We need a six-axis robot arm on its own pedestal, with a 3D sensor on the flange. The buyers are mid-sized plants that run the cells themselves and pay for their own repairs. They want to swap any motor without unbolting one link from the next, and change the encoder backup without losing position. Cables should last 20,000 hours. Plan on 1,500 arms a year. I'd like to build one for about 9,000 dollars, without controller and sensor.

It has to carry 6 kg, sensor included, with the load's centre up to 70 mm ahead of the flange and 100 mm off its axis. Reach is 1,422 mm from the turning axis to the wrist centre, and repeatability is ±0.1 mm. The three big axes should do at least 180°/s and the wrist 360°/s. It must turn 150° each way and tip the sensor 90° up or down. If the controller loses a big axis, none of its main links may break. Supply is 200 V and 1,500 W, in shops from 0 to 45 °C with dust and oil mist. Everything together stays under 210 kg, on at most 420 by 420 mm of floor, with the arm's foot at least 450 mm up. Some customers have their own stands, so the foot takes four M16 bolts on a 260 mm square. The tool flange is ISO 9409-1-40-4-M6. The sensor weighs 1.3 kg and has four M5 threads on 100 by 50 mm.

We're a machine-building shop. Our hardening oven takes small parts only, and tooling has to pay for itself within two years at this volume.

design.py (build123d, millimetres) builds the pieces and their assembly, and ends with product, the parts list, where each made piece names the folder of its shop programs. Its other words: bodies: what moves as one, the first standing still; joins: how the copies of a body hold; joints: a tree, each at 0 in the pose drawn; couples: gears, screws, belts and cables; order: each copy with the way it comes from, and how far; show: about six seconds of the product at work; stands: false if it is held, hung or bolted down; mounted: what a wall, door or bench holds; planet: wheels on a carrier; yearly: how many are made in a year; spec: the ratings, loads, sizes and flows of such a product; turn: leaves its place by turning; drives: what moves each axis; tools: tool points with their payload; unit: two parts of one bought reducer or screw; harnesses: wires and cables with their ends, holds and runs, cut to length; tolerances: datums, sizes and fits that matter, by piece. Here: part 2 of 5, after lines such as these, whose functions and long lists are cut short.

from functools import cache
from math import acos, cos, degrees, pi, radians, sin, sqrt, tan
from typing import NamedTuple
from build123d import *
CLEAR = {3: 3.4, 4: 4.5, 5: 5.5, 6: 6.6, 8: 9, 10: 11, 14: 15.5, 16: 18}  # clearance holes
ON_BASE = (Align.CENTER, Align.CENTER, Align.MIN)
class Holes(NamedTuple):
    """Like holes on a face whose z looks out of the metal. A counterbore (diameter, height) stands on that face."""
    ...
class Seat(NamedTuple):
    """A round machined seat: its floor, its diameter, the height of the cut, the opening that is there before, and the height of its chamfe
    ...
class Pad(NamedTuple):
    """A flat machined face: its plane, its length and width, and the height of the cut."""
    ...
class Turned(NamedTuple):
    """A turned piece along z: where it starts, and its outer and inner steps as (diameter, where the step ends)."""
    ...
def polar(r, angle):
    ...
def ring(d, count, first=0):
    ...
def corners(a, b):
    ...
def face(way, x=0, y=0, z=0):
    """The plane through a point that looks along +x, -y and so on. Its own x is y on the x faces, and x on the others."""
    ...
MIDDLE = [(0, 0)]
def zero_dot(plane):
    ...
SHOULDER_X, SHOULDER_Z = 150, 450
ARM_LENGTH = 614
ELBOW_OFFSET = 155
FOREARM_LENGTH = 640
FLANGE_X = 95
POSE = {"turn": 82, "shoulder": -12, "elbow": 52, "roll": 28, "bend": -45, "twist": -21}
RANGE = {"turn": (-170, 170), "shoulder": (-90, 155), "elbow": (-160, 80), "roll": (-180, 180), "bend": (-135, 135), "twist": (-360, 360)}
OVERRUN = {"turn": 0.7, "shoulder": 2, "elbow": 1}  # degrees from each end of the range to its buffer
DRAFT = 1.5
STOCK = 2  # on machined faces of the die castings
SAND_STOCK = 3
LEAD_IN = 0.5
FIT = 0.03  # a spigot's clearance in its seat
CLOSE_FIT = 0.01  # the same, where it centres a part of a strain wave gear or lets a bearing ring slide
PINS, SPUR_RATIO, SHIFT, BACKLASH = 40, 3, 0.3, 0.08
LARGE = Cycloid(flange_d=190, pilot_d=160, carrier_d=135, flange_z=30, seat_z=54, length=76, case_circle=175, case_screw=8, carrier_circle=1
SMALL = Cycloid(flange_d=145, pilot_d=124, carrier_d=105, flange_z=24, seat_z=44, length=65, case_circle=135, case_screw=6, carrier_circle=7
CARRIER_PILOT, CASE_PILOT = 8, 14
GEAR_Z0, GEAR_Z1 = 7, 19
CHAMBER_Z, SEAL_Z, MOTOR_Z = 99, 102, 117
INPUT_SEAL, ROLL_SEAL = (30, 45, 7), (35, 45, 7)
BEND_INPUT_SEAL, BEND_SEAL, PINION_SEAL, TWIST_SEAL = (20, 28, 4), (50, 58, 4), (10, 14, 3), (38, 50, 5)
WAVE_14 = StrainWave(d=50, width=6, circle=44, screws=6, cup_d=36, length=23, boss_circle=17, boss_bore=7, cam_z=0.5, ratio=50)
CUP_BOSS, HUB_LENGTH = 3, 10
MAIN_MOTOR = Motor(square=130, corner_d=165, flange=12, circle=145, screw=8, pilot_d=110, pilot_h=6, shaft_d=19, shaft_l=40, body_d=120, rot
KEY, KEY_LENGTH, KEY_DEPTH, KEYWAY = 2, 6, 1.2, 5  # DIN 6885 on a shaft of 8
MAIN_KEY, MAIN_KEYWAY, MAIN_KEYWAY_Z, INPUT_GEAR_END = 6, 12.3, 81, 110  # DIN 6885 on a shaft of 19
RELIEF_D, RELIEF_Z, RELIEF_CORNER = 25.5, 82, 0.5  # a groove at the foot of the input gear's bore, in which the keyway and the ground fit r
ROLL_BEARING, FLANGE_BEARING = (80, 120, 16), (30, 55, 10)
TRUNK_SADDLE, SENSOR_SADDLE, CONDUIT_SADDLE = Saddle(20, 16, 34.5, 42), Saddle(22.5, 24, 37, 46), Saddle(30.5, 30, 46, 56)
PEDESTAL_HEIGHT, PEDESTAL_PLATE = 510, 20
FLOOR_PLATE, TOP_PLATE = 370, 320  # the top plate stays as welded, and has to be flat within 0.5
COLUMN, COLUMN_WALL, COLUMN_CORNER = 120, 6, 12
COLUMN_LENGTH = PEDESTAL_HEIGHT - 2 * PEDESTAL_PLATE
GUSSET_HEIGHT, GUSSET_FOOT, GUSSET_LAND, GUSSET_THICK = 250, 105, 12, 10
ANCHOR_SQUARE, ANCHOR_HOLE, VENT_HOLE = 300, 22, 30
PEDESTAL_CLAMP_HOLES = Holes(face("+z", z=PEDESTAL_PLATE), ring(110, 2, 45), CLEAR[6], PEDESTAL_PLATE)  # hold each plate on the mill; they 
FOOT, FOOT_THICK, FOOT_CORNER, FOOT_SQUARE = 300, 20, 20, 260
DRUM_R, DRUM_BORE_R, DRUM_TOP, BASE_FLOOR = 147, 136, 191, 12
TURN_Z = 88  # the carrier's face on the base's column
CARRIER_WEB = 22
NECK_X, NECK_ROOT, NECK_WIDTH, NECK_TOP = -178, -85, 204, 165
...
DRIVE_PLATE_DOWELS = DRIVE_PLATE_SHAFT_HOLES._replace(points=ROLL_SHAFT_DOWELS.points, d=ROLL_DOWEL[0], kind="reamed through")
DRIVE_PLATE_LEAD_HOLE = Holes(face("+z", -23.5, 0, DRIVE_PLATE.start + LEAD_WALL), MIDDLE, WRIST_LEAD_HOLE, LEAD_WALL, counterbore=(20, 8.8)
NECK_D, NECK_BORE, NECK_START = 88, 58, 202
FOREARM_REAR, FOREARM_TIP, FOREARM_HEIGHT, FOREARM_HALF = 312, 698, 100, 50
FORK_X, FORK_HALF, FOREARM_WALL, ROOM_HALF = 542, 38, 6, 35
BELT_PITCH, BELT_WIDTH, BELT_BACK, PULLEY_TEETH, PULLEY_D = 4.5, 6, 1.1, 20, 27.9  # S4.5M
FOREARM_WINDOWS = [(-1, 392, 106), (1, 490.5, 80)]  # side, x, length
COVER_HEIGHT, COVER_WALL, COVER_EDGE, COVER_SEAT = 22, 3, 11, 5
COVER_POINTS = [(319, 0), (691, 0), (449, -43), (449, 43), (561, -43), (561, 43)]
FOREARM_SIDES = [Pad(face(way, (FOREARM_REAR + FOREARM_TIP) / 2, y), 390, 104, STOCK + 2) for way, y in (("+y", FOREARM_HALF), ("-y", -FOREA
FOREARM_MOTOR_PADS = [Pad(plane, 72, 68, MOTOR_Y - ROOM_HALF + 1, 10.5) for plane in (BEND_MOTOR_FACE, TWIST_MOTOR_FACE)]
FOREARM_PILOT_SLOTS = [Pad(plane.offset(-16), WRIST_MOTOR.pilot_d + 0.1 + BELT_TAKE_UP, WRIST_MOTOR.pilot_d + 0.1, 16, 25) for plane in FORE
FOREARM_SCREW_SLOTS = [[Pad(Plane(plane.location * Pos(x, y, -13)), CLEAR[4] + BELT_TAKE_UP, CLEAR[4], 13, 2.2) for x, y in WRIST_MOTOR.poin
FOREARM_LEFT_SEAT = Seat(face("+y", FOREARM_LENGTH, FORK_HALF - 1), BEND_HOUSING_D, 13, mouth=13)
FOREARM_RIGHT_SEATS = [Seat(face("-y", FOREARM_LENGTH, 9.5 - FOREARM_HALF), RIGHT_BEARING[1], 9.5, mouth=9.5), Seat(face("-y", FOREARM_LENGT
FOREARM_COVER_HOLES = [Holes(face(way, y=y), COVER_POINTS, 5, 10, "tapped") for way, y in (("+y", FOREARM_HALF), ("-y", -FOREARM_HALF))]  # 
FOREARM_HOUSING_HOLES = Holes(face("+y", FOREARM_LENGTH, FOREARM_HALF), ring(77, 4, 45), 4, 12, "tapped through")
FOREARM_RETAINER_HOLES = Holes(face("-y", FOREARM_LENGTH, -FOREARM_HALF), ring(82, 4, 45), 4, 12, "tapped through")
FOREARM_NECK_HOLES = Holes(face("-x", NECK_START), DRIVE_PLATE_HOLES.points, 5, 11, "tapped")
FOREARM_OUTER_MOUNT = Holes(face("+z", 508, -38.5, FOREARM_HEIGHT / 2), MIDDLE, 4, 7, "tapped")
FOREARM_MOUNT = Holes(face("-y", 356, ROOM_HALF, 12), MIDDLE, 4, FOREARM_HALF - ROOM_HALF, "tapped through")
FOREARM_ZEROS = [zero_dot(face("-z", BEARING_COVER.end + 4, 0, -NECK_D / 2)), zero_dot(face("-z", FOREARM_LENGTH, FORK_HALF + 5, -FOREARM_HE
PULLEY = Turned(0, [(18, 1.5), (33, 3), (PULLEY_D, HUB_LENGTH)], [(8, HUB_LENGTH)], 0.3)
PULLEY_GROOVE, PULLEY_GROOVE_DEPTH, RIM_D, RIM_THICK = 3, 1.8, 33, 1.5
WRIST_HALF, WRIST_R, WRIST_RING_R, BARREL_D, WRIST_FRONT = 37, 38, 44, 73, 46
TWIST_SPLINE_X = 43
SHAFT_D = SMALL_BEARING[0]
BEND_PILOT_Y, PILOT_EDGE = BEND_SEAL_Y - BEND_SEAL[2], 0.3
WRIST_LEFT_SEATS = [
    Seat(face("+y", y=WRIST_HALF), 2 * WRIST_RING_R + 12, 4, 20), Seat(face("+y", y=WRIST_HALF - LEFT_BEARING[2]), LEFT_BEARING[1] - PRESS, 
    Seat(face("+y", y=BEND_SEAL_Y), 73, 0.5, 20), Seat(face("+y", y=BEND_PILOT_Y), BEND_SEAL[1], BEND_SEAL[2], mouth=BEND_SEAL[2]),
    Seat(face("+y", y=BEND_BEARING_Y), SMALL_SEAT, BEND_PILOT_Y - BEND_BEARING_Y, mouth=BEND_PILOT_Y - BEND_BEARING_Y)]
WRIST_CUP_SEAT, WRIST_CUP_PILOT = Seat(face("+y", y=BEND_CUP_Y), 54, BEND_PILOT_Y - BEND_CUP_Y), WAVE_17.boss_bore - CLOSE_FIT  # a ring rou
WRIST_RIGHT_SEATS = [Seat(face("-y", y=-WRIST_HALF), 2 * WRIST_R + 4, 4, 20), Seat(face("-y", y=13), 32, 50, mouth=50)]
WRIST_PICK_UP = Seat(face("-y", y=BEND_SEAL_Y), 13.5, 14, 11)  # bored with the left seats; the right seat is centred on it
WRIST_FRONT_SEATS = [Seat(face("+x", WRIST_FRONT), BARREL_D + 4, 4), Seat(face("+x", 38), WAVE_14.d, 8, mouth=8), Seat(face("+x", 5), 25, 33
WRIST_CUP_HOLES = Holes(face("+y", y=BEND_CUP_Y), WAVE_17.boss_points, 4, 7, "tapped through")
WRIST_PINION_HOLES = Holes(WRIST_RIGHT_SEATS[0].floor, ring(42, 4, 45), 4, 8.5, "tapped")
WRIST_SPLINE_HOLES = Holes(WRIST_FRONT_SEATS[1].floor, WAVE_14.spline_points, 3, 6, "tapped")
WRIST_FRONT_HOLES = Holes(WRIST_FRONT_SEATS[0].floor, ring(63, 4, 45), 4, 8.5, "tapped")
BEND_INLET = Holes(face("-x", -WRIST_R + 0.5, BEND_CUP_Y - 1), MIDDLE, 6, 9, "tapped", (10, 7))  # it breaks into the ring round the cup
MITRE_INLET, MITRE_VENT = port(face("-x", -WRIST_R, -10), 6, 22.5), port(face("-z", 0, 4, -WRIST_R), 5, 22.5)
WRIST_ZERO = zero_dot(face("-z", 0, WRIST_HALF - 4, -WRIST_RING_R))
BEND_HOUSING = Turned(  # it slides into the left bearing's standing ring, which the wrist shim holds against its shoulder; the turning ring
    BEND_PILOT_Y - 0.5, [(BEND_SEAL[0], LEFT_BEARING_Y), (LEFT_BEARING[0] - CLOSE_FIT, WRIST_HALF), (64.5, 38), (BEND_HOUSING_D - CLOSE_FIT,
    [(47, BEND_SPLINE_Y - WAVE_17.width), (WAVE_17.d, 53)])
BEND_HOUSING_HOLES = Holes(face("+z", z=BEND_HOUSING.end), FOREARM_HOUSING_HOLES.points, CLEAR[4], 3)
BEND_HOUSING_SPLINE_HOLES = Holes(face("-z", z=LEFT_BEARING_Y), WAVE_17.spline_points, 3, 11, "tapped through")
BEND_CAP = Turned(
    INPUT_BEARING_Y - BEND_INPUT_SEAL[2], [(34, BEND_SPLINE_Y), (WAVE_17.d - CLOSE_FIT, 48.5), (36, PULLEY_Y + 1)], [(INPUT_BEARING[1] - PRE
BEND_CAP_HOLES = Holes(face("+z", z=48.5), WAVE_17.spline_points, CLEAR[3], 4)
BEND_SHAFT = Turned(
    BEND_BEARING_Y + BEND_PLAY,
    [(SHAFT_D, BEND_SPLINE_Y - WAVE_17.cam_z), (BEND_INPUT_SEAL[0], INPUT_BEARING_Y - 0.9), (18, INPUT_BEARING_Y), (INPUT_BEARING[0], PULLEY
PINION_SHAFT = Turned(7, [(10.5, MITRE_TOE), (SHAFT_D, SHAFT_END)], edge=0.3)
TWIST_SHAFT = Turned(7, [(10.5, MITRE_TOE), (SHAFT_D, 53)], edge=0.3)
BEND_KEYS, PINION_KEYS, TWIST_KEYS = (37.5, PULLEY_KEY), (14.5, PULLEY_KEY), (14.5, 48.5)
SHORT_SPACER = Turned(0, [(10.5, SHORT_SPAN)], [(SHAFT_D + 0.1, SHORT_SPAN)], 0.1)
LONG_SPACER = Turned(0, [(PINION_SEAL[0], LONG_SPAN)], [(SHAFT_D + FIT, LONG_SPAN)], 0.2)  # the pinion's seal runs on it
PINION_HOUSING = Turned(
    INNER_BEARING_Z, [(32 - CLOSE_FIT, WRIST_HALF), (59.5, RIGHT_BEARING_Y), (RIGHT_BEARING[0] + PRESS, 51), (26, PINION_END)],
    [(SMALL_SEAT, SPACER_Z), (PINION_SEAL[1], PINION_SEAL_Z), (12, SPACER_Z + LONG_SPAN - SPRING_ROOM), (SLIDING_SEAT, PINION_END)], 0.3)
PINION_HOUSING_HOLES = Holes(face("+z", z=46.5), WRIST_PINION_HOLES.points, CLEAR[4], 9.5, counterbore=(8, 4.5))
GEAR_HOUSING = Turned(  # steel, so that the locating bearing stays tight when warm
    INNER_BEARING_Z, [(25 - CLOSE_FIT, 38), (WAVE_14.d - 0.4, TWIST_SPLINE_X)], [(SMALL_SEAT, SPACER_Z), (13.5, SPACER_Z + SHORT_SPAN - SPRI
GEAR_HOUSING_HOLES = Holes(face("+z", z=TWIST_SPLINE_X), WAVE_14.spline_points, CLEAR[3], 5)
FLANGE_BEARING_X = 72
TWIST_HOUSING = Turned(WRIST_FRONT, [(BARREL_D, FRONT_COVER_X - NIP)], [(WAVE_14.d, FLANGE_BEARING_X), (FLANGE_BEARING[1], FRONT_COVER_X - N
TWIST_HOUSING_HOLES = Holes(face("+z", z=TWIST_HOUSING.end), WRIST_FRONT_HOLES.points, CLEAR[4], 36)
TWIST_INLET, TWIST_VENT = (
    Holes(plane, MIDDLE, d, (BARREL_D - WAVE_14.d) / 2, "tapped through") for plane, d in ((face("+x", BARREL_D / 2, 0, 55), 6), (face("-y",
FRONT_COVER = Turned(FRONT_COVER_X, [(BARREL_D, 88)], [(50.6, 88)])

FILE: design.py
FRONT_COVER_HOLES = Holes(face("+z", z=84), WRIST_FRONT_HOLES.points, CLEAR[4], 2, counterbore=(7.5, 4))
FRONT_COVER_ZERO = zero_dot(face("+z", 0, -29, FRONT_COVER.end))
TWIST_CUP_X = TWIST_SPLINE_X + WAVE_14.length
OUTPUT_SHAFT = Turned(TWIST_CUP_X - CUP_BOSS, [(WAVE_14.boss_bore - CLOSE_FIT, TWIST_CUP_X), (TWIST_SEAL[0], FLANGE_BEARING_X), (FLANGE_BEARING[0], 78.8)])
OUTPUT_SHAFT_HOLES = Holes(face("+z", z=OUTPUT_SHAFT.end), WAVE_14.boss_points, 4, 12.8, "tapped through")
# Tool flange to ISO 9409-1-40-4-M6
FLANGE = Turned(79, [(FLANGE_BEARING[0], 82), (37, 82.5), (50, FLANGE_X)], [(8, 85), (25, FLANGE_X)])
FLANGE_HOLES = Holes(face("+z", z=85), WAVE_14.boss_points, CLEAR[4], 6)
FLANGE_TOOL_HOLES = Holes(face("+z", z=FLANGE_X), ring(40, 4, 45), 6, 13, "tapped through")
FLANGE_DOWEL = Holes(face("+z", 0, 20, FLANGE_X), MIDDLE, 6, 7, "reamed")
FLANGE_ZERO = zero_dot(face("-y", 0, -25, FLANGE_X - 4))

# ---------------------------------------------------------------- sensor and bracket, in the flange's frame

ADAPTER = Turned(FLANGE_X - 4, [(25 - 2 * FIT, FLANGE_X), (66, FLANGE_X + 12)])
ADAPTER_HOLES = Holes(face("+z", z=ADAPTER.end), FLANGE_TOOL_HOLES.points, CLEAR[6], 12)
ADAPTER_DOWEL = Holes(face("-z", 0, 20, FLANGE_X), MIDDLE, 6, 7, "reamed")
ADAPTER_BRACKET_HOLES = Holes(face("-z", z=FLANGE_X + 6.5), [(-22, 0), (22, 0)], CLEAR[6], 5.5, counterbore=(11, 6.5))
BRACKET_LENGTH, BRACKET_WIDTH, BRACKET_THICK = 280, 100, 16
BRACKET_OUTLINE = [(ADAPTER.end + x, side * y) for side in (-1, 1) for x, y in [(0, 33), (40, BRACKET_WIDTH / 2), (BRACKET_LENGTH, BRACKET_WIDTH / 2)][::-side]]
SENSOR, SENSOR_X = (150, 76, 84), 240
BRACKET_END_HOLES = Holes(face("-x", ADAPTER.end), ADAPTER_BRACKET_HOLES.points, 6, 16, "tapped")
BRACKET_SENSOR_HOLES = Holes(face("+z", SENSOR_X, 0, 2), corners(100, 50), CLEAR[5], 10, counterbore=(9.5, 6))

# ---------------------------------------------------------------- the links' frames as the robot stands

BASE = Pos(0, 0, PEDESTAL_HEIGHT) * Rot(0, 0, 180)
TURRET = BASE * Rot(0, 0, POSE["turn"])
ARM = TURRET * Pos(SHOULDER_X, 0, SHOULDER_Z) * Rot(0, POSE["shoulder"], 0)
ELBOW = ARM * Pos(0, 0, ARM_LENGTH) * Rot(0, POSE["elbow"], 0)
FOREARM = ELBOW * Pos(0, 0, ELBOW_OFFSET) * Rot(POSE["roll"], 0, 0)
WRIST = FOREARM * Pos(FOREARM_LENGTH, 0, 0) * Rot(0, POSE["bend"], 0)
TOOL = WRIST * Rot(POSE["twist"], 0, 0)


# ---------------------------------------------------------------- sketches and features that the pieces share

def outline(plane, points, radius=0):
    """A polygon on a plane, with round corners if a radius is given."""
    with BuildSketch(plane) as sketch:
        turning = sum(a[0] * b[1] - a[1] * b[0] for a, b in zip(points, [*points[1:], points[0]]))
        Polygon(*(points if turning > 0 else points[::-1]), align=None)
        if radius:
            fillet(sketch.vertices(), radius)
    return sketch.sketch


def oblong(plane, length, width, radius=0, at=MIDDLE):
    with BuildSketch(plane) as sketch:
        with Locations(*at):
            if 2 * radius >= min(length, width):
                SlotOverall(max(length, width), min(length, width), rotation=90 * (width > length))
            elif radius:
                RectangleRounded(length, width, radius)
            else:
                Rectangle(length, width)
    return sketch.sketch


def discs(plane, d, at=MIDDLE):
    with BuildSketch(plane) as sketch:
        with Locations(*at):
            Circle(d / 2)
    return sketch.sketch


def hexagon(plane, across_flats):
    with BuildSketch(plane) as sketch:
        RegularPolygon(across_flats / 2, 6, major_radius=False)
    return sketch.sketch


def cast_section(plane, u0, u1, v0, v1, r0, r1, parting=0):
    """A rounded rectangle whose sides lean in from the parting line at v = parting; r0 rounds the corners at v0, r1 those at v1."""
    a, b = (tan(radians(DRAFT)) * abs(v - parting) for v in (v0, v1))
    with BuildSketch(plane) as sketch:
        Polygon((u0, parting), (u0 + a, v0), (u1 - a, v0), (u1, parting), (u1 - b, v1), (u0 + b, v1), align=None)
        fillet(sketch.vertices().group_by(Axis.Y)[1], 50)
        fillet(sketch.vertices().group_by(Axis.Y)[0], r0)
        fillet(sketch.vertices().group_by(Axis.Y)[-1], r1)
    return sketch.sketch


def spin(points, plane=Plane.XY, radius=0, mode=Mode.ADD):
    """Revolves (radius, height) points about the plane's z; corners off the axis are rounded if a radius is given."""
    with BuildSketch(Plane(plane.origin, plane.x_dir, -plane.y_dir)) as sketch:
        Polygon(*points, align=None)
        if radius:
            fillet([v for v in sketch.vertices() if v.X > 1e-6], radius)
    revolve(sketch.sketch, Axis(plane.origin, plane.z_dir), mode=mode)


def turn(piece):
    spin(piece.line(1) + piece.line(-1)[::-1])


def tube(outside, inside, z0, z1, mode=Mode.ADD):
    spin([(inside / 2, z0), (outside / 2, z0), (outside / 2, z1), (inside / 2, z1)], mode=mode)


def hole_shape(holes):
    r, core = holes.d / 2, holes.drill_d / 2
    mouth = [(0, holes.counterbore[1]), (holes.counterbore[0] / 2, holes.counterbore[1]), (holes.counterbore[0] / 2, 0), (r, 0)] if holes.counterbore else [(0, 0.5), (r, 0.5)]
    if holes.kind == "tapped":
        foot = [(r, -holes.depth), (core, -holes.depth), (core, -holes.drill_depth), (0, -holes.drill_depth - core * tan(radians(20)))]
    elif holes.kind == "reamed":
        foot = [(r, -holes.depth), (r - 0.1, -holes.depth), (r - 0.1, -holes.depth - 1), (0, -holes.depth - 1 - (r - 0.1) * tan(radians(20)))]
    elif holes.kind == "drilled":
        foot = [(r, -holes.depth), (0, -holes.depth - r * tan(radians(20)))]
    else:
        foot = [(r, -holes.depth - 0.5), (0, -holes.depth - 0.5)]
    with BuildPart() as part:
        spin(mouth + foot)
    return part.part


def drill(*patterns):
    for holes in patterns:
        shape = hole_shape(holes)
        add([place * shape for place in holes.places()], mode=Mode.SUBTRACT)


def machine(*cuts):
    for cut in cuts:
        sketch = discs(cut.floor, cut.d) if isinstance(cut, Seat) else oblong(cut.floor, cut.length, cut.width, cut.radius)
        extrude(sketch, cut.height, mode=Mode.SUBTRACT)
        if isinstance(cut, Seat) and cut.mouth:
            spin([(0, -0.6), (cut.d / 2 - 0.1, -0.6), (cut.d / 2 + LEAD_IN + 0.1, 0.1), (0, 0.1)], cut.floor.offset(cut.mouth), mode=Mode.SUBTRACT)


def drafted_block(plane, length, width, radius, up, down=0, draft=DRAFT):
    """A block that tapers away from its plane on both sides."""
    with BuildPart() as part:
        for amount in (up, -down):
            if amount:
                lean = tan(radians(draft)) * abs(amount)
                loft([oblong(plane, length, width, radius), oblong(plane.offset(amount), length - 2 * lean, width - 2 * lean, radius)])
    return part.part


def boss(top, d, height):
    """A round boss that widens from its top face down into the wall it stands on."""
    spin([(0, -height), (d / 2 + height * tan(radians(2 * DRAFT)), -height), (d / 2, 0), (0, 0)], top, 1.5)


def blend(part, radius):
    """Fillets the junction that the last feature made."""
    fillet(part.edges(Select.NEW), radius)


def lug(x0, x1, z0, z1, root, tip):
    """A stop lug that stands on a side face, from y = root to y = tip."""
    way = "+y" if tip > root else "-y"
    return drafted_block(face(way, (x0 + x1) / 2, root, (z0 + z1) / 2), x1 - x0, z1 - z0, 2, abs(tip - root))


# ---------------------------------------------------------------- base

def base_neck(beyond):
    return drafted_block(face("+z", (NECK_ROOT + NECK_X - beyond) / 2, 0, -SAND_STOCK), NECK_ROOT - NECK_X + beyond, NECK_WIDTH + 6, 5, NECK_TOP + SAND_STOCK)


@cache
def base_skin():
    sole = Plane.XY.offset(-SAND_STOCK)
    with BuildPart() as part:
        extrude(oblong(sole, FOOT, FOOT, FOOT_CORNER), FOOT_THICK + SAND_STOCK, taper=DRAFT)
        fillet(part.edges().group_by(Axis.Z)[-1], 1.2)
        with BuildPart():
            spin([(0, 0), (DRUM_R - 1, 0), (DRUM_R - 4.5, DRUM_TOP), (0, DRUM_TOP)], radius=2)
            add(base_neck(10))
        blend(part, 2.5)
    return part.part


@cache
def base_room():
    """The ring in which the harness rolls, and its way to the connector box"""
    with BuildPart() as part:
        extrude(oblong(face("-x", -100, 0, 82), 164, 140, 10), 93)
        extrude(oblong(face("-x", -100, -20, STOP_FLOOR - STOP_BED + 50), BASE_STOP_POCKET.length + 58, 100, 10), 95, mode=Mode.SUBTRACT)  # the turn stop's bed
        extrude(discs(Plane.XY.offset(62), 2 * DRUM_R - 4), 100, mode=Mode.SUBTRACT)
        spin([(0, TURN_Z + SAND_STOCK), (62, TURN_Z + SAND_STOCK), (66, TURN_Z + CARRIER_PILOT), (76, TURN_Z + CARRIER_PILOT), (78, BASE_FLOOR),
              (DRUM_BORE_R, BASE_FLOOR), (DRUM_BORE_R, DRUM_TOP + 5), (0, DRUM_TOP + 5)], radius=4)
    return part.part


@cache
def base_pocket():
    """The hollow of the column, in which the carrier's bolts sit"""
    top = TURN_Z - CARRIER_WEB - SAND_STOCK
    with BuildPart() as part:
        spin([(0, -20), (68, -20), (65, top), (0, top)], radius=4)
    return part.part


def make_base():
    with BuildPart() as part:
        add(base_skin())
        add([base_room(), base_pocket()], mode=Mode.SUBTRACT)
        machine(BASE_SOLE, BASE_NECK_FACE, BASE_PILOT, BASE_BOLT_SEAT, BASE_STOP_POCKET)
        drill(FOOT_HOLES, BASE_CARRIER_HOLES, BASE_GREASE, BASE_HOSE_HOLE, BASE_CLAMP_HOLES, BOX_HOLES, EARTH_HOLE, BASE_STOP_HOLES, BASE_SADDLE, BASE_ZERO, *BASE_DRAINS)
    return part.part


# ---------------------------------------------------------------- turret

def deck_outline(z, inset):
    with BuildSketch(Plane.XY.offset(z)) as sketch:
        Circle(DECK_R - inset)
        Polygon((-DECK_R, DECK_RIGHT + inset), (48 - inset, DECK_RIGHT + inset), (105 - inset, 0), (64 - inset, DECK_R), (-DECK_R, DECK_R), align=None, mode=Mode.INTERSECT)
        Circle(SKIRT_R - 8 - inset)
        fillet([v for v in sketch.vertices() if abs(v.Y) > 50], 22 - inset / 2)
    return sketch.sketch


def leg(wall):
    with BuildPart() as part:
        loft([oblong(face("+z", (x0 + x1) / 2, (y0 + y1) / 2, z), x1 - x0 - 2 * wall, y1 - y0 - 2 * wall, max(r - wall, 5)) for z, x0, x1, y0, y1, r in LEG_ROWS])
    return part.part


def stop_angles(axis):
    return RANGE[axis][0] - OVERRUN[axis], RANGE[axis][1] + OVERRUN[axis]


def shoulder_stops():
    """The blocks that the arm's buffer meets. A foot ties the rear one into the ring."""
    rear, front = (Pos(SHOULDER_X, 0, SHOULDER_Z) * Rot(0, angle, 0) for angle in stop_angles("shoulder"))
    x0, x1, z0, z1 = LOWER_LUG[0] - SHOULDER_BUFFER.leg, LOWER_LUG[1] + SHOULDER_BUFFER.leg, *LOWER_LUG[2:]
    return [rear * lug(x0 - 29, x0 + 3, 90, z1 + 3, -45, RING_RIGHT + 1), rear * lug(x0 - 26, x0, z0, z1, -68, STOP_Y), front * lug(x1, x1 + 26, z0, z1, -68, STOP_Y)]


def turn_dog():
    """A wedge under the skirt, whose flanks meet the turn stop's buffer squarely."""
    angle = radians(180 - stop_angles("turn")[1])
    flank = [(x, x * tan(angle) - (TURN_BUFFER.span / 2 + TURN_BUFFER.leg) / cos(angle)) for x in DOG_X]
    with BuildPart() as part:
        add(drafted_block(face("-z", sum(DOG_X) / 2, 0, DECK_Z), DOG_X[1] - DOG_X[0] + 8, 50, 6, DECK_Z - SKIRT_Z))
        extrude(outline(face("-z", z=SKIRT_Z + 1), flank + [(x, -y) for x, y in flank[::-1]], 3), SKIRT_Z + 1 - DOG_Z, taper=DRAFT)
        blend(part, 2)
    return part.part


def deck_wall(points, y0, y1, radius):
    with BuildPart() as part:
        extrude(outline(face("-y", y=y1 + 1), points, radius), y1 - y0 + 2)
        add(drafted_block(face("+z", 0, (y0 + y1) / 2, WALL_FOOT), 400, y1 - y0, 1, 180, draft=WALL_DRAFT), mode=Mode.INTERSECT)
    return part.part


def cable_slot(down):
    """The harness comes up here."""
    return drafted_block(CABLE_SLOT_FACE, *CABLE_SLOT, DECK_TOP - DECK_Z - 1, down)


def motor_well():
    """It is flat on the right, where the web runs down to the spigot's seat."""
    top = KERB_TOP + 1
    with BuildPart() as part:
        with BuildSketch(Plane.XY.offset(top)) as sketch:
            Circle(WELL_D / 2)
            split(bisect_by=face("+y", y=WEB_Y[1] - (top - WALL_FOOT) * tan(radians(WALL_DRAFT))))
            fillet(sketch.vertices().group_by(Axis.Y)[0], 8)
        extrude(amount=WELL_Z - WELL_FILLET - top, taper=-WALL_DRAFT)
        fillet(part.edges().group_by(Axis.Z)[0], WELL_FILLET)
    return part.part


@cache
def turret_deck():
    with BuildPart() as part:
        loft([deck_outline(DECK_Z, 0), deck_outline(DECK_TOP, 1.2)])
        spin([(0, SKIRT_Z), (SKIRT_R - 0.6, SKIRT_Z), (SKIRT_R, DECK_Z), (SKIRT_R - 1, SKIRT_TOP), (0, SKIRT_TOP)])
    return part.part


@cache
def turret_casting():
    axis, seat = on_shoulder("+y", 0), SHOULDER_Y + LARGE.seat_z
    right, left = RING_RIGHT - SAND_STOCK, RING_LEFT + SAND_STOCK
    with BuildPart() as column:
        add(leg(0))
        add(leg(LEG_WALL), mode=Mode.SUBTRACT)
        split(bisect_by=Plane.YZ.offset(LEG_BACK))
    with BuildPart() as part:
        add(turret_deck())
        loft([deck_outline(DECK_FLOOR, DECK_WALL + 1), deck_outline(DECK_TOP, DECK_WALL)], mode=Mode.SUBTRACT)
        fillet(part.edges().filter_by_position(Axis.Z, DECK_FLOOR - 0.1, DECK_FLOOR + 0.1), 4)
        fillet(part.edges().group_by(Axis.Z)[-1], 3)
        add(column.part)
        add([deck_wall(WEB, *WEB_Y, 8), deck_wall(SIDE_WALL, *SIDE_WALL_Y, 10)])
        spin([(0, right), (RING_R, right), (RING_R, -42), (103, left + 14), (0, left + 14)], axis, 4)
        spin([(0, left + 30), (94, left + 30), (92, left), (53, left), (48, left - 6), (0, left - 6)], axis, 4, Mode.SUBTRACT)
        add(drafted_block(face("+z", SHOULDER_X, CROWN_Y, CROWN_Z - 38), 50, 52, 4, 38))
        blend(part, 4)
        add(shoulder_stops())
        add(turn_dog())
        extrude(oblong(TURRET_SADDLE.from_behind().face, CONDUIT_SADDLE.length + 4, CONDUIT_SADDLE.width + 2, 3), -4)
        for holes, d in ((TURRET_OUTER_MOUNT, 23), (TURRET_EYES[1], 30)):
            boss(holes.face, d, DECK_TOP - DECK_FLOOR + 4)
        boss(face("+z", z=KERB_TOP), HOUSING_SPIGOT + 2 * KERB, 10)
        add(drafted_block(CABLE_SLOT_FACE.offset(KERB_TOP - DECK_Z - 10), CABLE_SLOT[0] + 2 * KERB, CABLE_SLOT[1] + 2 * KERB, CABLE_SLOT[2] + KERB, 10))
        tube(MOTOR_WAY, 0, SHOULDER_Z - RING_R, CROWN_Z, Mode.SUBTRACT)
        extrude(oblong(face("+x", 40, left + 14, SHOULDER_Z), 30, 68, 4), 36, mode=Mode.SUBTRACT)  # the rim ends short of the motor's way
        spin([(0, right - 9), (94, right - 9), (93, seat - 3), (77, seat - 3), (76, seat + 37), (63, seat + 37), (62.5, SHOULDER_Y + CHAMBER_Z), (0, SHOULDER_Y + CHAMBER_Z)], axis, 3, Mode.SUBTRACT)
        spin([(0, SKIRT_Z), (117, SKIRT_Z), (116, HOUSING_SEAT_Z - 3), (82, HOUSING_SEAT_Z - 3), (81.5, WELL_Z), (0, WELL_Z)], mode=Mode.SUBTRACT)
        add(motor_well(), mode=Mode.SUBTRACT)
        extrude(oblong(face("+x", 120, -6, DECK_FLOOR + 14.5), 46, 31, 7), 70, mode=Mode.SUBTRACT)  # drain window, its sill under the deck's floor
        add(cable_slot(DECK_Z - SKIRT_Z + 1), mode=Mode.SUBTRACT)
    return part.part

def make_turret():
    with BuildPart() as part:
        add(turret_casting())
        machine(*TURRET_UNDER_SEATS, *TURRET_RIGHT_SEATS, *TURRET_LEFT_SEATS)
        drill(TURRET_HOUSING_HOLES, TURRET_CASE_HOLES, TURRET_DOG_HOLES, TURRET_MOTOR_HOLES, TURRET_GREASE, TURRET_SADDLE, TURRET_MOUNTS, TURRET_OUTER_MOUNT,
              TURRET_WALL_HOLE, TURRET_SLOPE_HOLES, TURRET_WEB_HOLES, TURRET_LEDGE_HOLES, TURRET_DRAIN, *TURRET_EYES, *TURRET_ZEROS)
    return part.part


# ---------------------------------------------------------------- lower arm

@cache
def arm_skin():
    lower, upper = face("+y"), face("+y", z=ARM_LENGTH)
    with BuildPart() as part:
        loft([cast_section(Plane.XY.offset(z), x0, x1, y, ARM_INNER, 13, 6, ARM_PARTING) for z, x0, x1, y in ARM_ROWS])
        for hub, axis, rim in zip((LOWER_HUB, UPPER_HUB), (lower, upper), HUB_RIMS):
            spin(hub, axis, 8.5)
            blend(part, 12)
            extrude(discs(axis.offset(rim), 220), 12, mode=Mode.SUBTRACT)
        for x0, x1, z0, z1 in (LOWER_LUG, UPPER_LUG):
            add(lug(x0, x1, z0, z1, LUG_ROOT, LUG_Y))
            blend(part, 3)
        add(drafted_block(face("+y", 0, ARM_PARTING, ARM_LENGTH + 82), 30, 28, 4, 9, 22))  # zero lug
        for axis, rim, relief, pilot in ((lower, HUB_RIMS[0], *ARM_INNER_SEATS[:2]), (upper, HUB_RIMS[1], *ARM_INNER_SEATS[2:])):
            y0, y1 = relief.floor.origin.Y + STOCK, pilot.floor.origin.Y + STOCK
            spin([(0, rim + 3), (relief.d / 2 - 2, rim + 3), (relief.d / 2 - 3, y0), (pilot.d / 2 - 2, y0), (pilot.d / 2 - 3, y1), (0, y1)], axis, 2, Mode.SUBTRACT)
        for seat in ARM_OUTER_SEATS:
            spin([(0, STOCK), (seat.d / 2 + 1, STOCK), (seat.d / 2 + 5, 80), (0, 80)], seat.floor, 3, Mode.SUBTRACT)
    return part.part


def arm_window(x, z, width, length, y0, y1):
    with BuildPart() as part:
        extrude(oblong(face("-y", x, y0, z), width, length, 22), y0 - y1)
    return part.part


@cache
def arm_room():
    inner = ARM_INNER - ARM_WALL
    with BuildPart() as part:
        loft([oblong(face("+z", (x0 + x1) / 2, (y + wall + inner) / 2, z), x1 - x0 - 2 * ARM_WALL - 2, inner - y - wall, 7) for (z, x0, x1, y), wall in zip(ARM_ROWS[1:-1], ARM_OUTER_WALLS)])
        split(bisect_by=Plane.XY.offset(80))
        split(bisect_by=Plane.XY.offset(544), keep=Keep.BOTTOM)
        for window in ARM_WINDOWS:
            add(arm_window(*window, -127, -200))
        for holes in ARM_SADDLES:
            extrude(oblong(holes.from_behind().face, 100, CONDUIT_SADDLE.width + 2), -holes.depth, mode=Mode.SUBTRACT)  # the saddle's seat
    return part.part


def make_lower_arm():
    with BuildPart() as part:
        add(arm_skin())
        add(arm_room(), mode=Mode.SUBTRACT)
        machine(*ARM_INNER_SEATS, *ARM_OUTER_SEATS, ARM_MOUNT_SEAT)
        drill(ARM_LOWER_HOLES, ARM_UPPER_HOLES, *ARM_GREASE, *ARM_SADDLES, ARM_OUTER_MOUNT, *ARM_BUFFER_HOLES, *ARM_ZEROS)
    return part.part


# ---------------------------------------------------------------- elbow casing

def barrel_sections(wall):
    return [cast_section(Plane((x, 0, 0), (0, 0, 1), (1, 0, 0)), z0 + wall, z1 - wall, wall - half, half - wall, r - wall, r - wall) for x, z0, z1, half, r in BARREL_ROWS]


def side_box_sections(wall):
    return [oblong(face("-y", (x0 + x1) / 2, y, (z0 + z1) / 2), x1 - x0 - 2 * wall, z1 - z0 - 2 * wall, r - wall) for y, x0, x1, z0, z1, r in SIDE_BOX_ROWS]


def elbow_stops():
    """The lugs that the arm's buffer meets squarely, thrown back and folded, before any other two pieces touch."""
    back, folded = (Rot(0, -angle, 0) * Pos(0, 0, -ARM_LENGTH) for angle in stop_angles("elbow"))
    gap = ELBOW_BUFFER.leg + LUG_Y * tan(radians(DRAFT))
    x0, x1, z0, z1 = UPPER_LUG[0] - gap, UPPER_LUG[1] + gap, UPPER_LUG[2] - 2, UPPER_LUG[3] + 2
    return [back * lug(x0 - 28, x0, z0, z1, 0, STOP_Y), *(folded * lug(x1, x1 + 28, z0, z1, 0, tip) for tip in (STOP_Y, 3))]


@cache
def casing_skin():
    seat, left = ELBOW_Y + SMALL.seat_z, CASING_LEFT + STOCK
    with BuildPart() as neck:
        extrude(outline(Plane.XZ, CASING_NECK, 10), 62, taper=2)
        extrude(outline(Plane.XZ, CASING_NECK, 10), -4, taper=2)
        fillet(neck.edges().group_by(Axis.Y)[0], 8)
        fillet(neck.edges().group_by(Axis.Y)[-1], 3.5)
    with BuildPart() as part:
        loft(barrel_sections(0))
        for x in TOP_PAD_X:
            add(drafted_block(face("+y", x, 0, TOP_PAD_Z - 18), 22, 42, 4, 50, 50))
            blend(part, 3)
        loft(side_box_sections(0))
        blend(part, 12)
        add(neck.part)
        blend(part, 8)
        spin([(0, 140), (NOSE_D / 2 - 4, 140), (NOSE_D / 2, 156), (NOSE_D / 2, NOSE_X + 5), (0, NOSE_X + 5)], on_roll("+x", 0))
        add(drafted_block(face("+y", NOSE_X / 2, 0, ELBOW_OFFSET), NOSE_X + 7.8, 440, 5, 140, 140), mode=Mode.INTERSECT)
        spin([(0, CASING_RIGHT), (CASING_RING_R - 2, CASING_RIGHT), (CASING_RING_R, 0), (CASING_RING_R - 0.2, left), (0, left)], face("+y"), 3)
        add(elbow_stops())
        add([CASING_HOME * lug(-14, 14, 76, 100, 0, tip) for tip in (-78, 4)])  # zero lug
        for place in CASING_BOSSES.places():
            boss(Plane(place), 16, 9)
        spin([(0, CASING_RIGHT - 8), (72, CASING_RIGHT - 8), (71, seat - 2), (60, seat - 2), (59.5, seat + 14), (55, seat + 14), (53.5, ELBOW_Y + CHAMBER_Z), (0, ELBOW_Y + CHAMBER_Z)], face("+y"), 2, Mode.SUBTRACT)
    return part.part


@cache
def casing_room():
    """The cable chamber round the roll shaft"""
    axis = on_roll("+x", 0)
    with BuildPart() as part:
        loft(barrel_sections(CASING_WALL))
        split(bisect_by=Plane.YZ.offset(12))
        loft(side_box_sections(SIDE_BOX_WALL))
        extrude(outline(face("-y", y=-6), [(84, 26), (142, 100), (30, 104), (38, 76)], 6), 46)
        spin([(0, 0), (45, 0), (44, 20), (33, 28), (32, ROLL_BOSS_X), (0, ROLL_BOSS_X)], axis, mode=Mode.SUBTRACT)
        extrude(oblong(CASING_MOUNT.face, 22, 18, 3), -16, mode=Mode.SUBTRACT)
        extrude(oblong(ROLL_VENT[1].face, 22, 14, 5, [(-4, 0)]), -ROLL_VENT[1].depth, mode=Mode.SUBTRACT)  # rib for the vent
        extrude(oblong(face("-z", z=TOP_PAD_Z), 16, 30, 7, [(x, y) for x in TOP_PAD_X for y in (-47, 47)]), 20, mode=Mode.SUBTRACT)
        spin([(0, -8), (ROLL_CORE_D / 2, -8), (ROLL_CORE_D / 2, 170), (54, 170), (54, NOSE_X + 8), (0, NOSE_X + 8)], axis)
    return part.part


def make_elbow_casing():
    with BuildPart() as part:
        add(casing_skin())
        add(casing_room(), mode=Mode.SUBTRACT)
        machine(*CASING_RIGHT_SEATS, *CASING_LEFT_SEATS, *CASING_FRONT_SEATS, CASING_REAR_FACE, *CASING_REAR_SEATS, CASING_PICK_UP, CASING_SIDE_FACE, CASING_TOP_FACE)
        drill(CASING_CASE_HOLES, CASING_MOTOR_HOLES, CASING_NOSE_HOLES, CASING_SPLINE_HOLES, CASING_PLATE_HOLES, CASING_COVER_HOLES, CASING_LEAD_HOLE, CASING_LINK_HOLES)
        drill(CASING_SIDE_HOLES, CASING_TOP_HOLES, CASING_GREASE, CASING_NIPPLE, CASING_VENT, CASING_GROMMET, CASING_MOUNT, CASING_BOSSES, CASING_ZERO, *ROLL_INLET, *ROLL_VENT)
    return part.part


def motor_cover_cup(wall, start):
    (_, w0, h0, r0), (top, w1, h1, r1) = MOTOR_COVER_ROWS
    with BuildPart() as part:
        loft([oblong(face("+z", 0, -MOTOR_COVER_RISE, start), w0 - 2 * wall, h0 - 2 * wall, r0 - wall),
              oblong(face("+z", 0, 2 - MOTOR_COVER_RISE, top - wall), w1 - 2 * wall, h1 - 2 * wall, r1 - wall)])
        fillet(part.edges().group_by(Axis.Z)[-1], 12 - wall)
    return part.part


@cache
def motor_cover_skin():
    with BuildPart() as part:
        add(motor_cover_cup(0, -STOCK))
        add(drafted_block(face("+z", 0, -MOTOR_COVER_RISE, -STOCK), 131, 140, 42, MOTOR_COVER_FLANGE + STOCK))
        blend(part, 1.5)
    return part.part


MOTOR_COVER_FACE = Pad(face("-z", y=-MOTOR_COVER_RISE), 136, 146, STOCK)
MOTOR_COVER_HOLES = Holes(face("+z", z=MOTOR_COVER_FLANGE), CASING_COVER_HOLES.points, CLEAR[4], MOTOR_COVER_FLANGE)


def make_roll_motor_cover():
    with BuildPart() as part:
        add(motor_cover_skin())
        add(motor_cover_cup(MOTOR_COVER_WALL, -STOCK), mode=Mode.SUBTRACT)
        machine(MOTOR_COVER_FACE)
        drill(MOTOR_COVER_HOLES)
    return part.part


# ---------------------------------------------------------------- forearm

def forearm_outline(plane, inset):
    return oblong(plane, FOREARM_TIP - FOREARM_REAR - 2 * inset, FOREARM_HEIGHT - 2 * inset, FOREARM_HEIGHT, [((FOREARM_REAR + FOREARM_TIP) / 2, 0)])


@cache
def forearm_skin():
    with BuildPart() as part:
        extrude(forearm_outline(Plane.XZ, 0), 56, both=True)
        extrude(discs(face("+x", NECK_START - 4), NECK_D), 160)
        fillet(part.edges(Select.LAST).filter_by_position(Axis.X, 300, 360).filter_by(GeomType.LINE, reverse=True), 4)
        add(drafted_block(face("+z", NECK_START - 3.2 + 300), 600, 2 * (FOREARM_HALF + STOCK + 1.3), 2, 60, 60), mode=Mode.INTERSECT)
        for z in (-60, 60):  # the fork
            loft([oblong(face("+z", FORK_X + 100), 200, 2 * FORK_HALF, 8), oblong(face("+z", FORK_X + 100, 0, z), 203, 2 * FORK_HALF + 3, 8)], mode=Mode.SUBTRACT)
    return part.part


def forearm_window(side, x, length, y0, y1):
    with BuildPart() as part:
        extrude(oblong(face("+y" if side > 0 else "-y", x, side * y0, 3), length, 78, 10), y1 - y0)
    return part.part


@cache
def forearm_room():
    """The room of the two motors"""
    with BuildPart() as part:
        extrude(forearm_outline(Plane.XZ, FOREARM_WALL), ROOM_HALF, both=True)
        split(bisect_by=Plane.YZ.offset(FORK_X - 8), keep=Keep.BOTTOM)
        fillet([e for side in part.faces().filter_by(Plane.XZ) + part.faces().filter_by(Plane.YZ) for e in side.edges()], 2.5)
        extrude(discs(face("+x", NECK_START - 8), NECK_BORE), 160)
        spin([(0, 224), (NECK_BORE / 2 - 1, 224), (NECK_D / 2 - 7, 236), (NECK_D / 2 - 7, 300), (NECK_BORE / 2 - 1, 314), (0, 314)], face("+x"))
        for window in FOREARM_WINDOWS:
            add(forearm_window(*window, 20, 58))
    return part.part


def make_forearm():
    with BuildPart() as part:
        add(forearm_skin())
        add(forearm_room(), mode=Mode.SUBTRACT)
        spigot = ROLL_BEARING[0] / 2
        spin([(0, 190), (50, 190), (50, NOSE_X), (spigot, NOSE_X), (spigot, NECK_START), (0, NECK_START)], face("+x"), mode=Mode.SUBTRACT)
        machine(*FOREARM_SIDES, *FOREARM_MOTOR_PADS, *FOREARM_PILOT_SLOTS, *FOREARM_SCREW_SLOTS[0], *FOREARM_SCREW_SLOTS[1], FOREARM_LEFT_SEAT, *FOREARM_RIGHT_SEATS)
        drill(*FOREARM_COVER_HOLES, FOREARM_HOUSING_HOLES, FOREARM_RETAINER_HOLES, FOREARM_NECK_HOLES, FOREARM_MOUNT, FOREARM_OUTER_MOUNT, *FOREARM_ZEROS)
    return part.part


def screw_bays(z, width):
    """Slots that run from the cover's screws out through its rim."""
    with BuildSketch(Plane.XY.offset(z)) as sketch:
        for x, y in COVER_POINTS:
            outward = (Vector(0, y) if y else Vector(x - FORK_X, 0)).normalized()
            SlotCenterPoint(Vector(x, y) + outward * 6, (x, y), width)
    return sketch.sketch


@cache
def side_cover_skin():
    with BuildPart() as part:
        extrude(forearm_outline(Plane.XY.offset(-STOCK), 0.5), COVER_HEIGHT + STOCK, taper=3)
        fillet(part.edges().group_by(Axis.Z)[-1], COVER_EDGE)
        extrude(screw_bays(COVER_SEAT, 10), COVER_HEIGHT, taper=-2, mode=Mode.SUBTRACT)
    return part.part


@cache
def side_cover_room():
    with BuildPart() as part:
        extrude(forearm_outline(Plane.XY.offset(-STOCK), 0.5 + COVER_WALL), COVER_HEIGHT + STOCK - COVER_WALL, taper=3)
        fillet(part.edges().group_by(Axis.Z)[-1], COVER_EDGE - COVER_WALL)
        extrude(screw_bays(-STOCK, 15.6), COVER_HEIGHT + STOCK, taper=-2, mode=Mode.SUBTRACT)
    return part.part


SIDE_COVER_FACE = Pad(face("-z", (FOREARM_REAR + FOREARM_TIP) / 2), 390, 104, STOCK)
SIDE_COVER_HOLES = Holes(face("+z", z=COVER_SEAT), COVER_POINTS, CLEAR[5], COVER_SEAT)


def make_side_cover():
    """Sealed to the forearm with liquid gasket, which is not drawn"""
    with BuildPart() as part:
        add(side_cover_skin())
        add(side_cover_room(), mode=Mode.SUBTRACT)
        machine(SIDE_COVER_FACE)
        drill(SIDE_COVER_HOLES)
    return part.part


# ---------------------------------------------------------------- wrist

@cache
def wrist_skin():
    with BuildPart() as part:
        spin([(0, -42), (WRIST_R, -42), (WRIST_R, 14), (WRIST_RING_R, 22), (WRIST_RING_R, 42), (0, 42)], face("+y"))
        extrude(discs(face("+x"), BARREL_D), 52)
        add(drafted_block(Plane.XY, 2 * (WRIST_FRONT + STOCK + 1), 2 * (WRIST_HALF + STOCK + 1), 1, 50, 50), mode=Mode.INTERSECT)
    return part.part


@cache
def wrist_room():
    """Cored along the bend axis and the twist axis"""
    with BuildPart() as part:
        spin([(0, -60), (14, -60), (14, 11), (WRIST_PICK_UP.open_d / 2, 11), (WRIST_PICK_UP.open_d / 2, BEND_PILOT_Y + STOCK), (22, BEND_PILOT_Y + STOCK), (23, 29), (37, 29), (37, 60), (0, 60)], face("+y"), 2)
        spin([(0, 5), (10.5, 5), (10.5, 40), (22, 40), (22, 64), (0, 64)], face("+x"), 2)
    return part.part


def make_wrist_body():
    with BuildPart() as part:
        add(wrist_skin())
        add(wrist_room(), mode=Mode.SUBTRACT)
        machine(*WRIST_LEFT_SEATS, *WRIST_RIGHT_SEATS, WRIST_PICK_UP, *WRIST_FRONT_SEATS)
        pilot, wall, top = WRIST_CUP_PILOT / 2, WRIST_CUP_SEAT.d / 2, WRIST_CUP_SEAT.height
        spin([(pilot, 0), (wall, 0), (wall, top), (pilot - PILOT_EDGE, top), (pilot, top - PILOT_EDGE)], WRIST_CUP_SEAT.floor, mode=Mode.SUBTRACT)
        drill(WRIST_CUP_HOLES, WRIST_PINION_HOLES, WRIST_SPLINE_HOLES, WRIST_FRONT_HOLES, BEND_INLET, *MITRE_INLET, *MITRE_VENT, WRIST_ZERO)
    return part.part


# ---------------------------------------------------------------- turned pieces

def make_turn_drive_housing():
    with BuildPart() as part:
        turn(DRIVE_HOUSING)
        machine(HOUSING_FLAT, HOUSING_SADDLE_FLAT)  # let the harness by
        drill(HOUSING_HOLES, HOUSING_CASE_HOLES, HOUSING_MOTOR_HOLES, HOUSING_GREASE, HOUSING_SADDLE)
    return part.part


def spur_outline(plane, module, teeth, shift):
    """Involute teeth of 20 degrees, one of them on +x."""
    pressure = radians(20)
    pitch = module * teeth / 2
    base, tip, root = pitch * cos(pressure), pitch + module * (1 + shift), pitch - module * (1.25 - shift)
    half = (module * (pi / 2 + 2 * shift * tan(pressure)) - BACKLASH) / (2 * pitch) + tan(pressure) - pressure
    low = max(base, root + 0.05)
    radii = [low + (tip - low) * f for f in (0, 0.12, 0.35, 0.65, 1)]
    flank = [(r, degrees(half - tan(acos(base / r)) + acos(base / r))) for r in radii]
    step, foot = 360 / teeth, flank[0][1] + degrees(0.1 * module / pitch)
    with BuildSketch(plane) as sketch:
        with BuildLine():
            for middle in (k * step for k in range(teeth)):
                for side in (-1, 1):
                    Line(polar(root, middle + side * foot), polar(low, middle + side * flank[0][1]))
                    Spline([polar(r, middle + side * a) for r, a in flank])
                ThreePointArc(polar(tip, middle - flank[-1][1]), polar(tip, middle), polar(tip, middle + flank[-1][1]))
                ThreePointArc(polar(root, middle + foot), polar(root, middle + step / 2), polar(root, middle + step - foot))
        make_face()
    return sketch.sketch


def input_gear_blank(reducer):
    tip = reducer.module * (reducer.pinion_teeth + 2 + 2 * SHIFT)
    neck = round(tip - 4.5 * reducer.module - 1)
    return Turned(GEAR_Z0, [(tip, GEAR_Z1), (neck, 66), (INPUT_SEAL[0], INPUT_GEAR_END)], [(CLEAR[5], MOTOR_Z - MAIN_MOTOR.shaft_l), (MAIN_MOTOR.shaft_d, INPUT_GEAR_END)])


def keyway(width, reach, z0, z1):
    extrude(oblong(face("+z", reach / 2, 0, z0), reach, width), z1 - z0, mode=Mode.SUBTRACT)

def input_gear(reducer):
    blank = input_gear_blank(reducer)
    front = Plane.XY.offset(GEAR_Z0)
    (hole, floor), (bore, end) = blank.inside
    with BuildPart() as part:
        turn(blank._replace(outside=[(blank.outside[0][0], blank.outside[1][1]), blank.outside[2]], inside=()))
        tube(INPUT_SEAL[0], blank.outside[1][0], GEAR_Z1, blank.outside[1][1], Mode.SUBTRACT)
        machine(Seat(Plane.XY.offset(floor), bore, end - floor, mouth=end - floor), Seat(front, hole, floor))
        spin([(0, floor), (RELIEF_D / 2, floor), (RELIEF_D / 2, RELIEF_Z), (0, RELIEF_Z)], radius=RELIEF_CORNER, mode=Mode.SUBTRACT)
        extrude(discs(front, 26) - spur_outline(front, reducer.module, reducer.pinion_teeth, SHIFT), GEAR_Z1 - GEAR_Z0, dir=(0, 0, 1), mode=Mode.SUBTRACT)
        keyway(MAIN_KEY, MAIN_KEYWAY, MAIN_KEYWAY_Z, blank.end)
    return part.part


def make_main_input_gear():
    return input_gear(LARGE)


def make_elbow_input_gear():
    return input_gear(SMALL)


def turned(piece, *patterns):
    with BuildPart() as part:
        turn(piece)
        drill(*patterns)
    return part.part


def make_roll_motor_plate():
    return turned(ROLL_PLATE, ROLL_PLATE_HOLES, ROLL_PLATE_MOTOR_HOLES)


def make_roll_bearing_cover():
    return turned(BEARING_COVER, BEARING_COVER_HOLES, BEARING_COVER_ZERO)


def make_roll_shaft():
    return turned(ROLL_SHAFT, ROLL_SHAFT_REAR_HOLES, ROLL_SHAFT_FRONT_HOLES, ROLL_SHAFT_DOWELS)


def make_roll_drive_plate():
    return turned(DRIVE_PLATE, DRIVE_PLATE_HOLES, DRIVE_PLATE_SHAFT_HOLES, DRIVE_PLATE_DOWELS, DRIVE_PLATE_LEAD_HOLE)


def make_roll_liner():
    with BuildPart() as part:
        tube(LINER_D, LINER_D - 2 * LINER_WALL, 0, LINER_LENGTH)
    return part.part


def make_bend_housing():
    return turned(BEND_HOUSING, BEND_HOUSING_HOLES, BEND_HOUSING_SPLINE_HOLES)


def make_bend_bearing_cap():
    return turned(BEND_CAP, BEND_CAP_HOLES)


def make_pinion_housing():
    return turned(PINION_HOUSING, PINION_HOUSING_HOLES)


def make_gear_housing():
    return turned(GEAR_HOUSING, GEAR_HOUSING_HOLES)


def make_twist_housing():
    return turned(TWIST_HOUSING, TWIST_HOUSING_HOLES, TWIST_INLET, TWIST_VENT)


def make_flange_bearing_cover():
    return turned(FRONT_COVER, FRONT_COVER_HOLES, FRONT_COVER_ZERO)


def make_output_shaft():
    return turned(OUTPUT_SHAFT, OUTPUT_SHAFT_HOLES)


def make_tool_flange():
    return turned(FLANGE, FLANGE_HOLES, FLANGE_TOOL_HOLES, FLANGE_DOWEL, FLANGE_ZERO)


def make_sensor_adapter():
    return turned(ADAPTER, ADAPTER_HOLES, ADAPTER_DOWEL, ADAPTER_BRACKET_HOLES)


def make_short_spacer():
    return turned(SHORT_SPACER)


def make_long_spacer():
    return turned(LONG_SPACER)


def key_seats(places):
    return [Pad(face("+x", SHAFT_D / 2 - KEY_DEPTH, 0, z), KEY, KEY_LENGTH, KEY_DEPTH, KEY / 2) for z in places]


def end_thread(shaft):
    return Holes(face("+z", z=shaft.end), MIDDLE, 3, 7, "tapped")


def keyed_shaft(shaft, keys):
    with BuildPart() as part:
        turn(shaft)
        machine(*[seat._replace(height=KEY) for seat in key_seats(keys)])
        drill(end_thread(shaft))
    return part.part


def make_bend_shaft():
    return keyed_shaft(BEND_SHAFT, BEND_KEYS)


def make_pinion_shaft():
    return keyed_shaft(PINION_SHAFT, PINION_KEYS)


def make_twist_shaft():
    return keyed_shaft(TWIST_SHAFT, TWIST_KEYS)


def make_pulley():
    with BuildPart() as part:
        turn(PULLEY)
        with BuildSketch(Plane.XY.offset(PULLEY.outside[1][1])):
            with PolarLocations(PULLEY_D / 2 - PULLEY_GROOVE_DEPTH + PULLEY_GROOVE, PULLEY_TEETH):
                SlotOverall(2 * PULLEY_GROOVE, PULLEY_GROOVE)
        extrude(amount=HUB_LENGTH, mode=Mode.SUBTRACT)
        keyway(KEY, KEYWAY, 0, HUB_LENGTH)
    return part.part


def bracket_outline():
    return outline(Plane.XY, BRACKET_OUTLINE, 3)


def make_sensor_bracket():
    with BuildPart() as part:
        extrude(bracket_outline(), BRACKET_THICK / 2, both=True)
        drill(BRACKET_END_HOLES, BRACKET_SENSOR_HOLES)
    return part.part


# ---------------------------------------------------------------- plate, tube and sheet

def plate(sketch, thickness, *patterns):
    with BuildPart() as part:
        extrude(sketch, thickness)
        drill(*patterns)
    return part.part


def square_plate(size, hole_square, hole):
    with BuildSketch() as sketch:
        RectangleRounded(size, size, 8)
        Circle(VENT_HOLE / 2, mode=Mode.SUBTRACT)
        with GridLocations(hole_square, hole_square, 2, 2):
            Circle(hole / 2, mode=Mode.SUBTRACT)
    return sketch.sketch


def floor_plate_flat():
    return square_plate(FLOOR_PLATE, ANCHOR_SQUARE, ANCHOR_HOLE)


def make_floor_plate():
    return plate(floor_plate_flat(), PEDESTAL_PLATE, PEDESTAL_CLAMP_HOLES)


def top_plate_flat():
    return square_plate(TOP_PLATE, FOOT_SQUARE, CLEAR[16])


def make_top_plate():
    return plate(top_plate_flat(), PEDESTAL_PLATE, PEDESTAL_CLAMP_HOLES)


def gusset_flat():
    return outline(Plane.XY, [(GUSSET_LAND, 0), (GUSSET_FOOT, 0), (GUSSET_FOOT, GUSSET_LAND), (GUSSET_LAND, GUSSET_HEIGHT), (0, GUSSET_HEIGHT), (0, GUSSET_LAND)])


def make_gusset():
    return plate(gusset_flat(), GUSSET_THICK)


def make_column():
    with BuildPart() as part:
        with BuildSketch():
            RectangleRounded(COLUMN, COLUMN, COLUMN_CORNER)
            RectangleRounded(COLUMN - 2 * COLUMN_WALL, COLUMN - 2 * COLUMN_WALL, COLUMN_CORNER - COLUMN_WALL, mode=Mode.SUBTRACT)
        extrude(amount=COLUMN_LENGTH)
    return part.part


def channel(plane, width, height):
    """The section of a sheet bent to a U, standing on its back."""
    with BuildSketch(plane) as sketch:
        RectangleRounded(width, 2 * height, SHEET_BEND + SHEET, align=(Align.CENTER, Align.MIN))
        with Locations((0, SHEET)):
            RectangleRounded(width - 2 * SHEET, 2 * height, SHEET_BEND, align=(Align.CENTER, Align.MIN), mode=Mode.SUBTRACT)
        Rectangle(width + 2, 2 * height, mode=Mode.INTERSECT)
    return sketch.sketch


BOX_HATCH_HOLES = Holes(face("-y", 0, -BOX_HEIGHT / 2, HATCH_Z), corners(*HATCH_SCREWS), CLINCH[4][0], SHEET)
BOX_PLATE_HOLES = [Holes(face(way, 0, side * BOX_HEIGHT / 2, PLATE_SCREW_Z), [(x, 0) for x in PLATE_SCREW_X], CLEAR[4], SHEET) for way, side in (("-y", -1), ("+y", 1))]


def make_connector_box():
    bend = SHEET + SHEET_BEND
    with BuildPart() as part:
        extrude(channel(Plane.XZ, BOX_WIDTH, BOX_DEPTH), BOX_HEIGHT / 2 - bend - BOX_RELIEF, both=True)
        extrude(channel(Plane.YZ, BOX_HEIGHT, BOX_DEPTH), BOX_WIDTH / 2 - bend - BOX_RELIEF, both=True)
        with Locations(*[(side * (BOX_WIDTH - SHEET) / 2, 0, bend + SHEET) for side in (-1, 1)]):  # the sides close the corners
            Box(SHEET, BOX_HEIGHT - 2 * SHEET - 2 * BOX_GAP, BOX_DEPTH - bend - SHEET, align=ON_BASE)
        with Locations(*[(0, side * (BOX_HEIGHT - SHEET) / 2, bend + SHEET) for side in (-1, 1)]):
            Box(BOX_WIDTH - 2 * SHEET - 2 * BOX_GAP, SHEET, BOX_DEPTH - bend - SHEET, align=ON_BASE)
        extrude(oblong(Plane.XY, *BOX_WINDOW, 8), SHEET, mode=Mode.SUBTRACT)
        extrude(discs(Plane.XY, CLEAR[5], BOX_HOLES.points + EARTH_HOLE.points), SHEET, mode=Mode.SUBTRACT)
        extrude(oblong(BOX_HATCH_HOLES.face, *HATCH_OPENING, 3), -SHEET, mode=Mode.SUBTRACT)
        drill(BOX_HATCH_HOLES, *BOX_PLATE_HOLES)
    return part.part


def about(point, pattern):
    return [(point[0] + x, point[1] + y) for x, y in pattern]


PLATE_TAB_HOLES = [Holes(holes.face.offset(-SHEET), holes.points, CLINCH[4][0], SHEET) for holes in BOX_PLATE_HOLES]
PLATE_SOCKET_HOLES = Holes(face("+z", z=BOX_DEPTH), [p for point in SOCKET_POINTS for p in about(point, corners(*SOCKET_SCREWS))], CLINCH[4][0], SHEET)
PLATE_USER_HOLES = Holes(face("+z", z=BOX_DEPTH), about(BASE_USER_POINT, corners(*USER_SCREWS)), CLINCH[3][0], SHEET)


def connector_plate_openings():
    with BuildSketch() as sketch:
        with Locations(*SOCKET_POINTS):
            RectangleRounded(*SOCKET_CUTOUT, 2)
        with Locations(BASE_USER_POINT):
            Circle(USER_HOLE / 2)
        with Locations(*BASE_AIR_POINTS, GREASE_POINT):
            Circle(UNION_HOLE / 2)
        for holes in (PLATE_SOCKET_HOLES, PLATE_USER_HOLES):
            with Locations(*holes.points):
                Circle(holes.d / 2)
    return sketch.sketch


def make_connector_plate():
    with BuildPart() as part:
        extrude(channel(face("-x", z=BOX_DEPTH), BOX_HEIGHT - 2 * SHEET, BOX_TAB), BOX_WIDTH / 2 - SHEET - BOX_GAP, both=True)
        extrude(Pos(0, 0, BOX_DEPTH) * connector_plate_openings(), -SHEET, mode=Mode.SUBTRACT)
        drill(*PLATE_TAB_HOLES)
    return part.part


STANDOFF_POINTS = about((BOARD_X, 0), corners(*BOARD_SCREWS))
HOLDER_POINTS = [(-12, 0), (12, 0)]


def battery_plate_flat():
    with BuildSketch() as sketch:
        RectangleRounded(*HATCH, 4)
        for d, points in ((CLEAR[4], BOX_HATCH_HOLES.points), (STANDOFF_D, STANDOFF_POINTS), (CLEAR[3], about((BATTERY_X, 0), HOLDER_POINTS))):
            with Locations(*points):
                Circle(d / 2, mode=Mode.SUBTRACT)
    return sketch.sketch


def make_battery_plate():
    return plate(battery_plate_flat(), SHEET)


def make_battery_board():
    with BuildPart() as part:
        extrude(oblong(Plane.XY, *BOARD), BOARD_THICK)
        with GridLocations(*BOARD_SCREWS, 2, 2):
            Hole(1.6)
    return part.part


def cable_cover_flat(side):
    """The part above (1) or below (-1) the seam."""
    with BuildSketch() as sketch:
        RectangleRounded(*CABLE_COVER)
        for d, points in ((CLEAR[4], CASING_SIDE_HOLES.points), (CONDUIT_HOLE, [CONDUIT_POINT]), (USER_HOLE, [ELBOW_USER_POINT]), (UNION_HOLE, ELBOW_AIR_POINTS)):
            with Locations(*points):
                Circle(d / 2, mode=Mode.SUBTRACT)
        with Locations((0, CONDUIT_POINT[1] + side * (CABLE_COVER[1] + CABLE_COVER_SEAM) / 2)):
            Rectangle(2 * CABLE_COVER[0], CABLE_COVER[1], mode=Mode.INTERSECT)
    return sketch.sketch


CABLE_COVER_USER_HOLES = Holes(face("+z", z=CABLE_COVER_THICK), about(ELBOW_USER_POINT, corners(*USER_SCREWS)), 3, CABLE_COVER_THICK, "tapped through")
CABLE_COVER_MOUNT = Holes(CABLE_COVER_USER_HOLES.face, [(24, -35)], 4, CABLE_COVER_THICK, "tapped through")
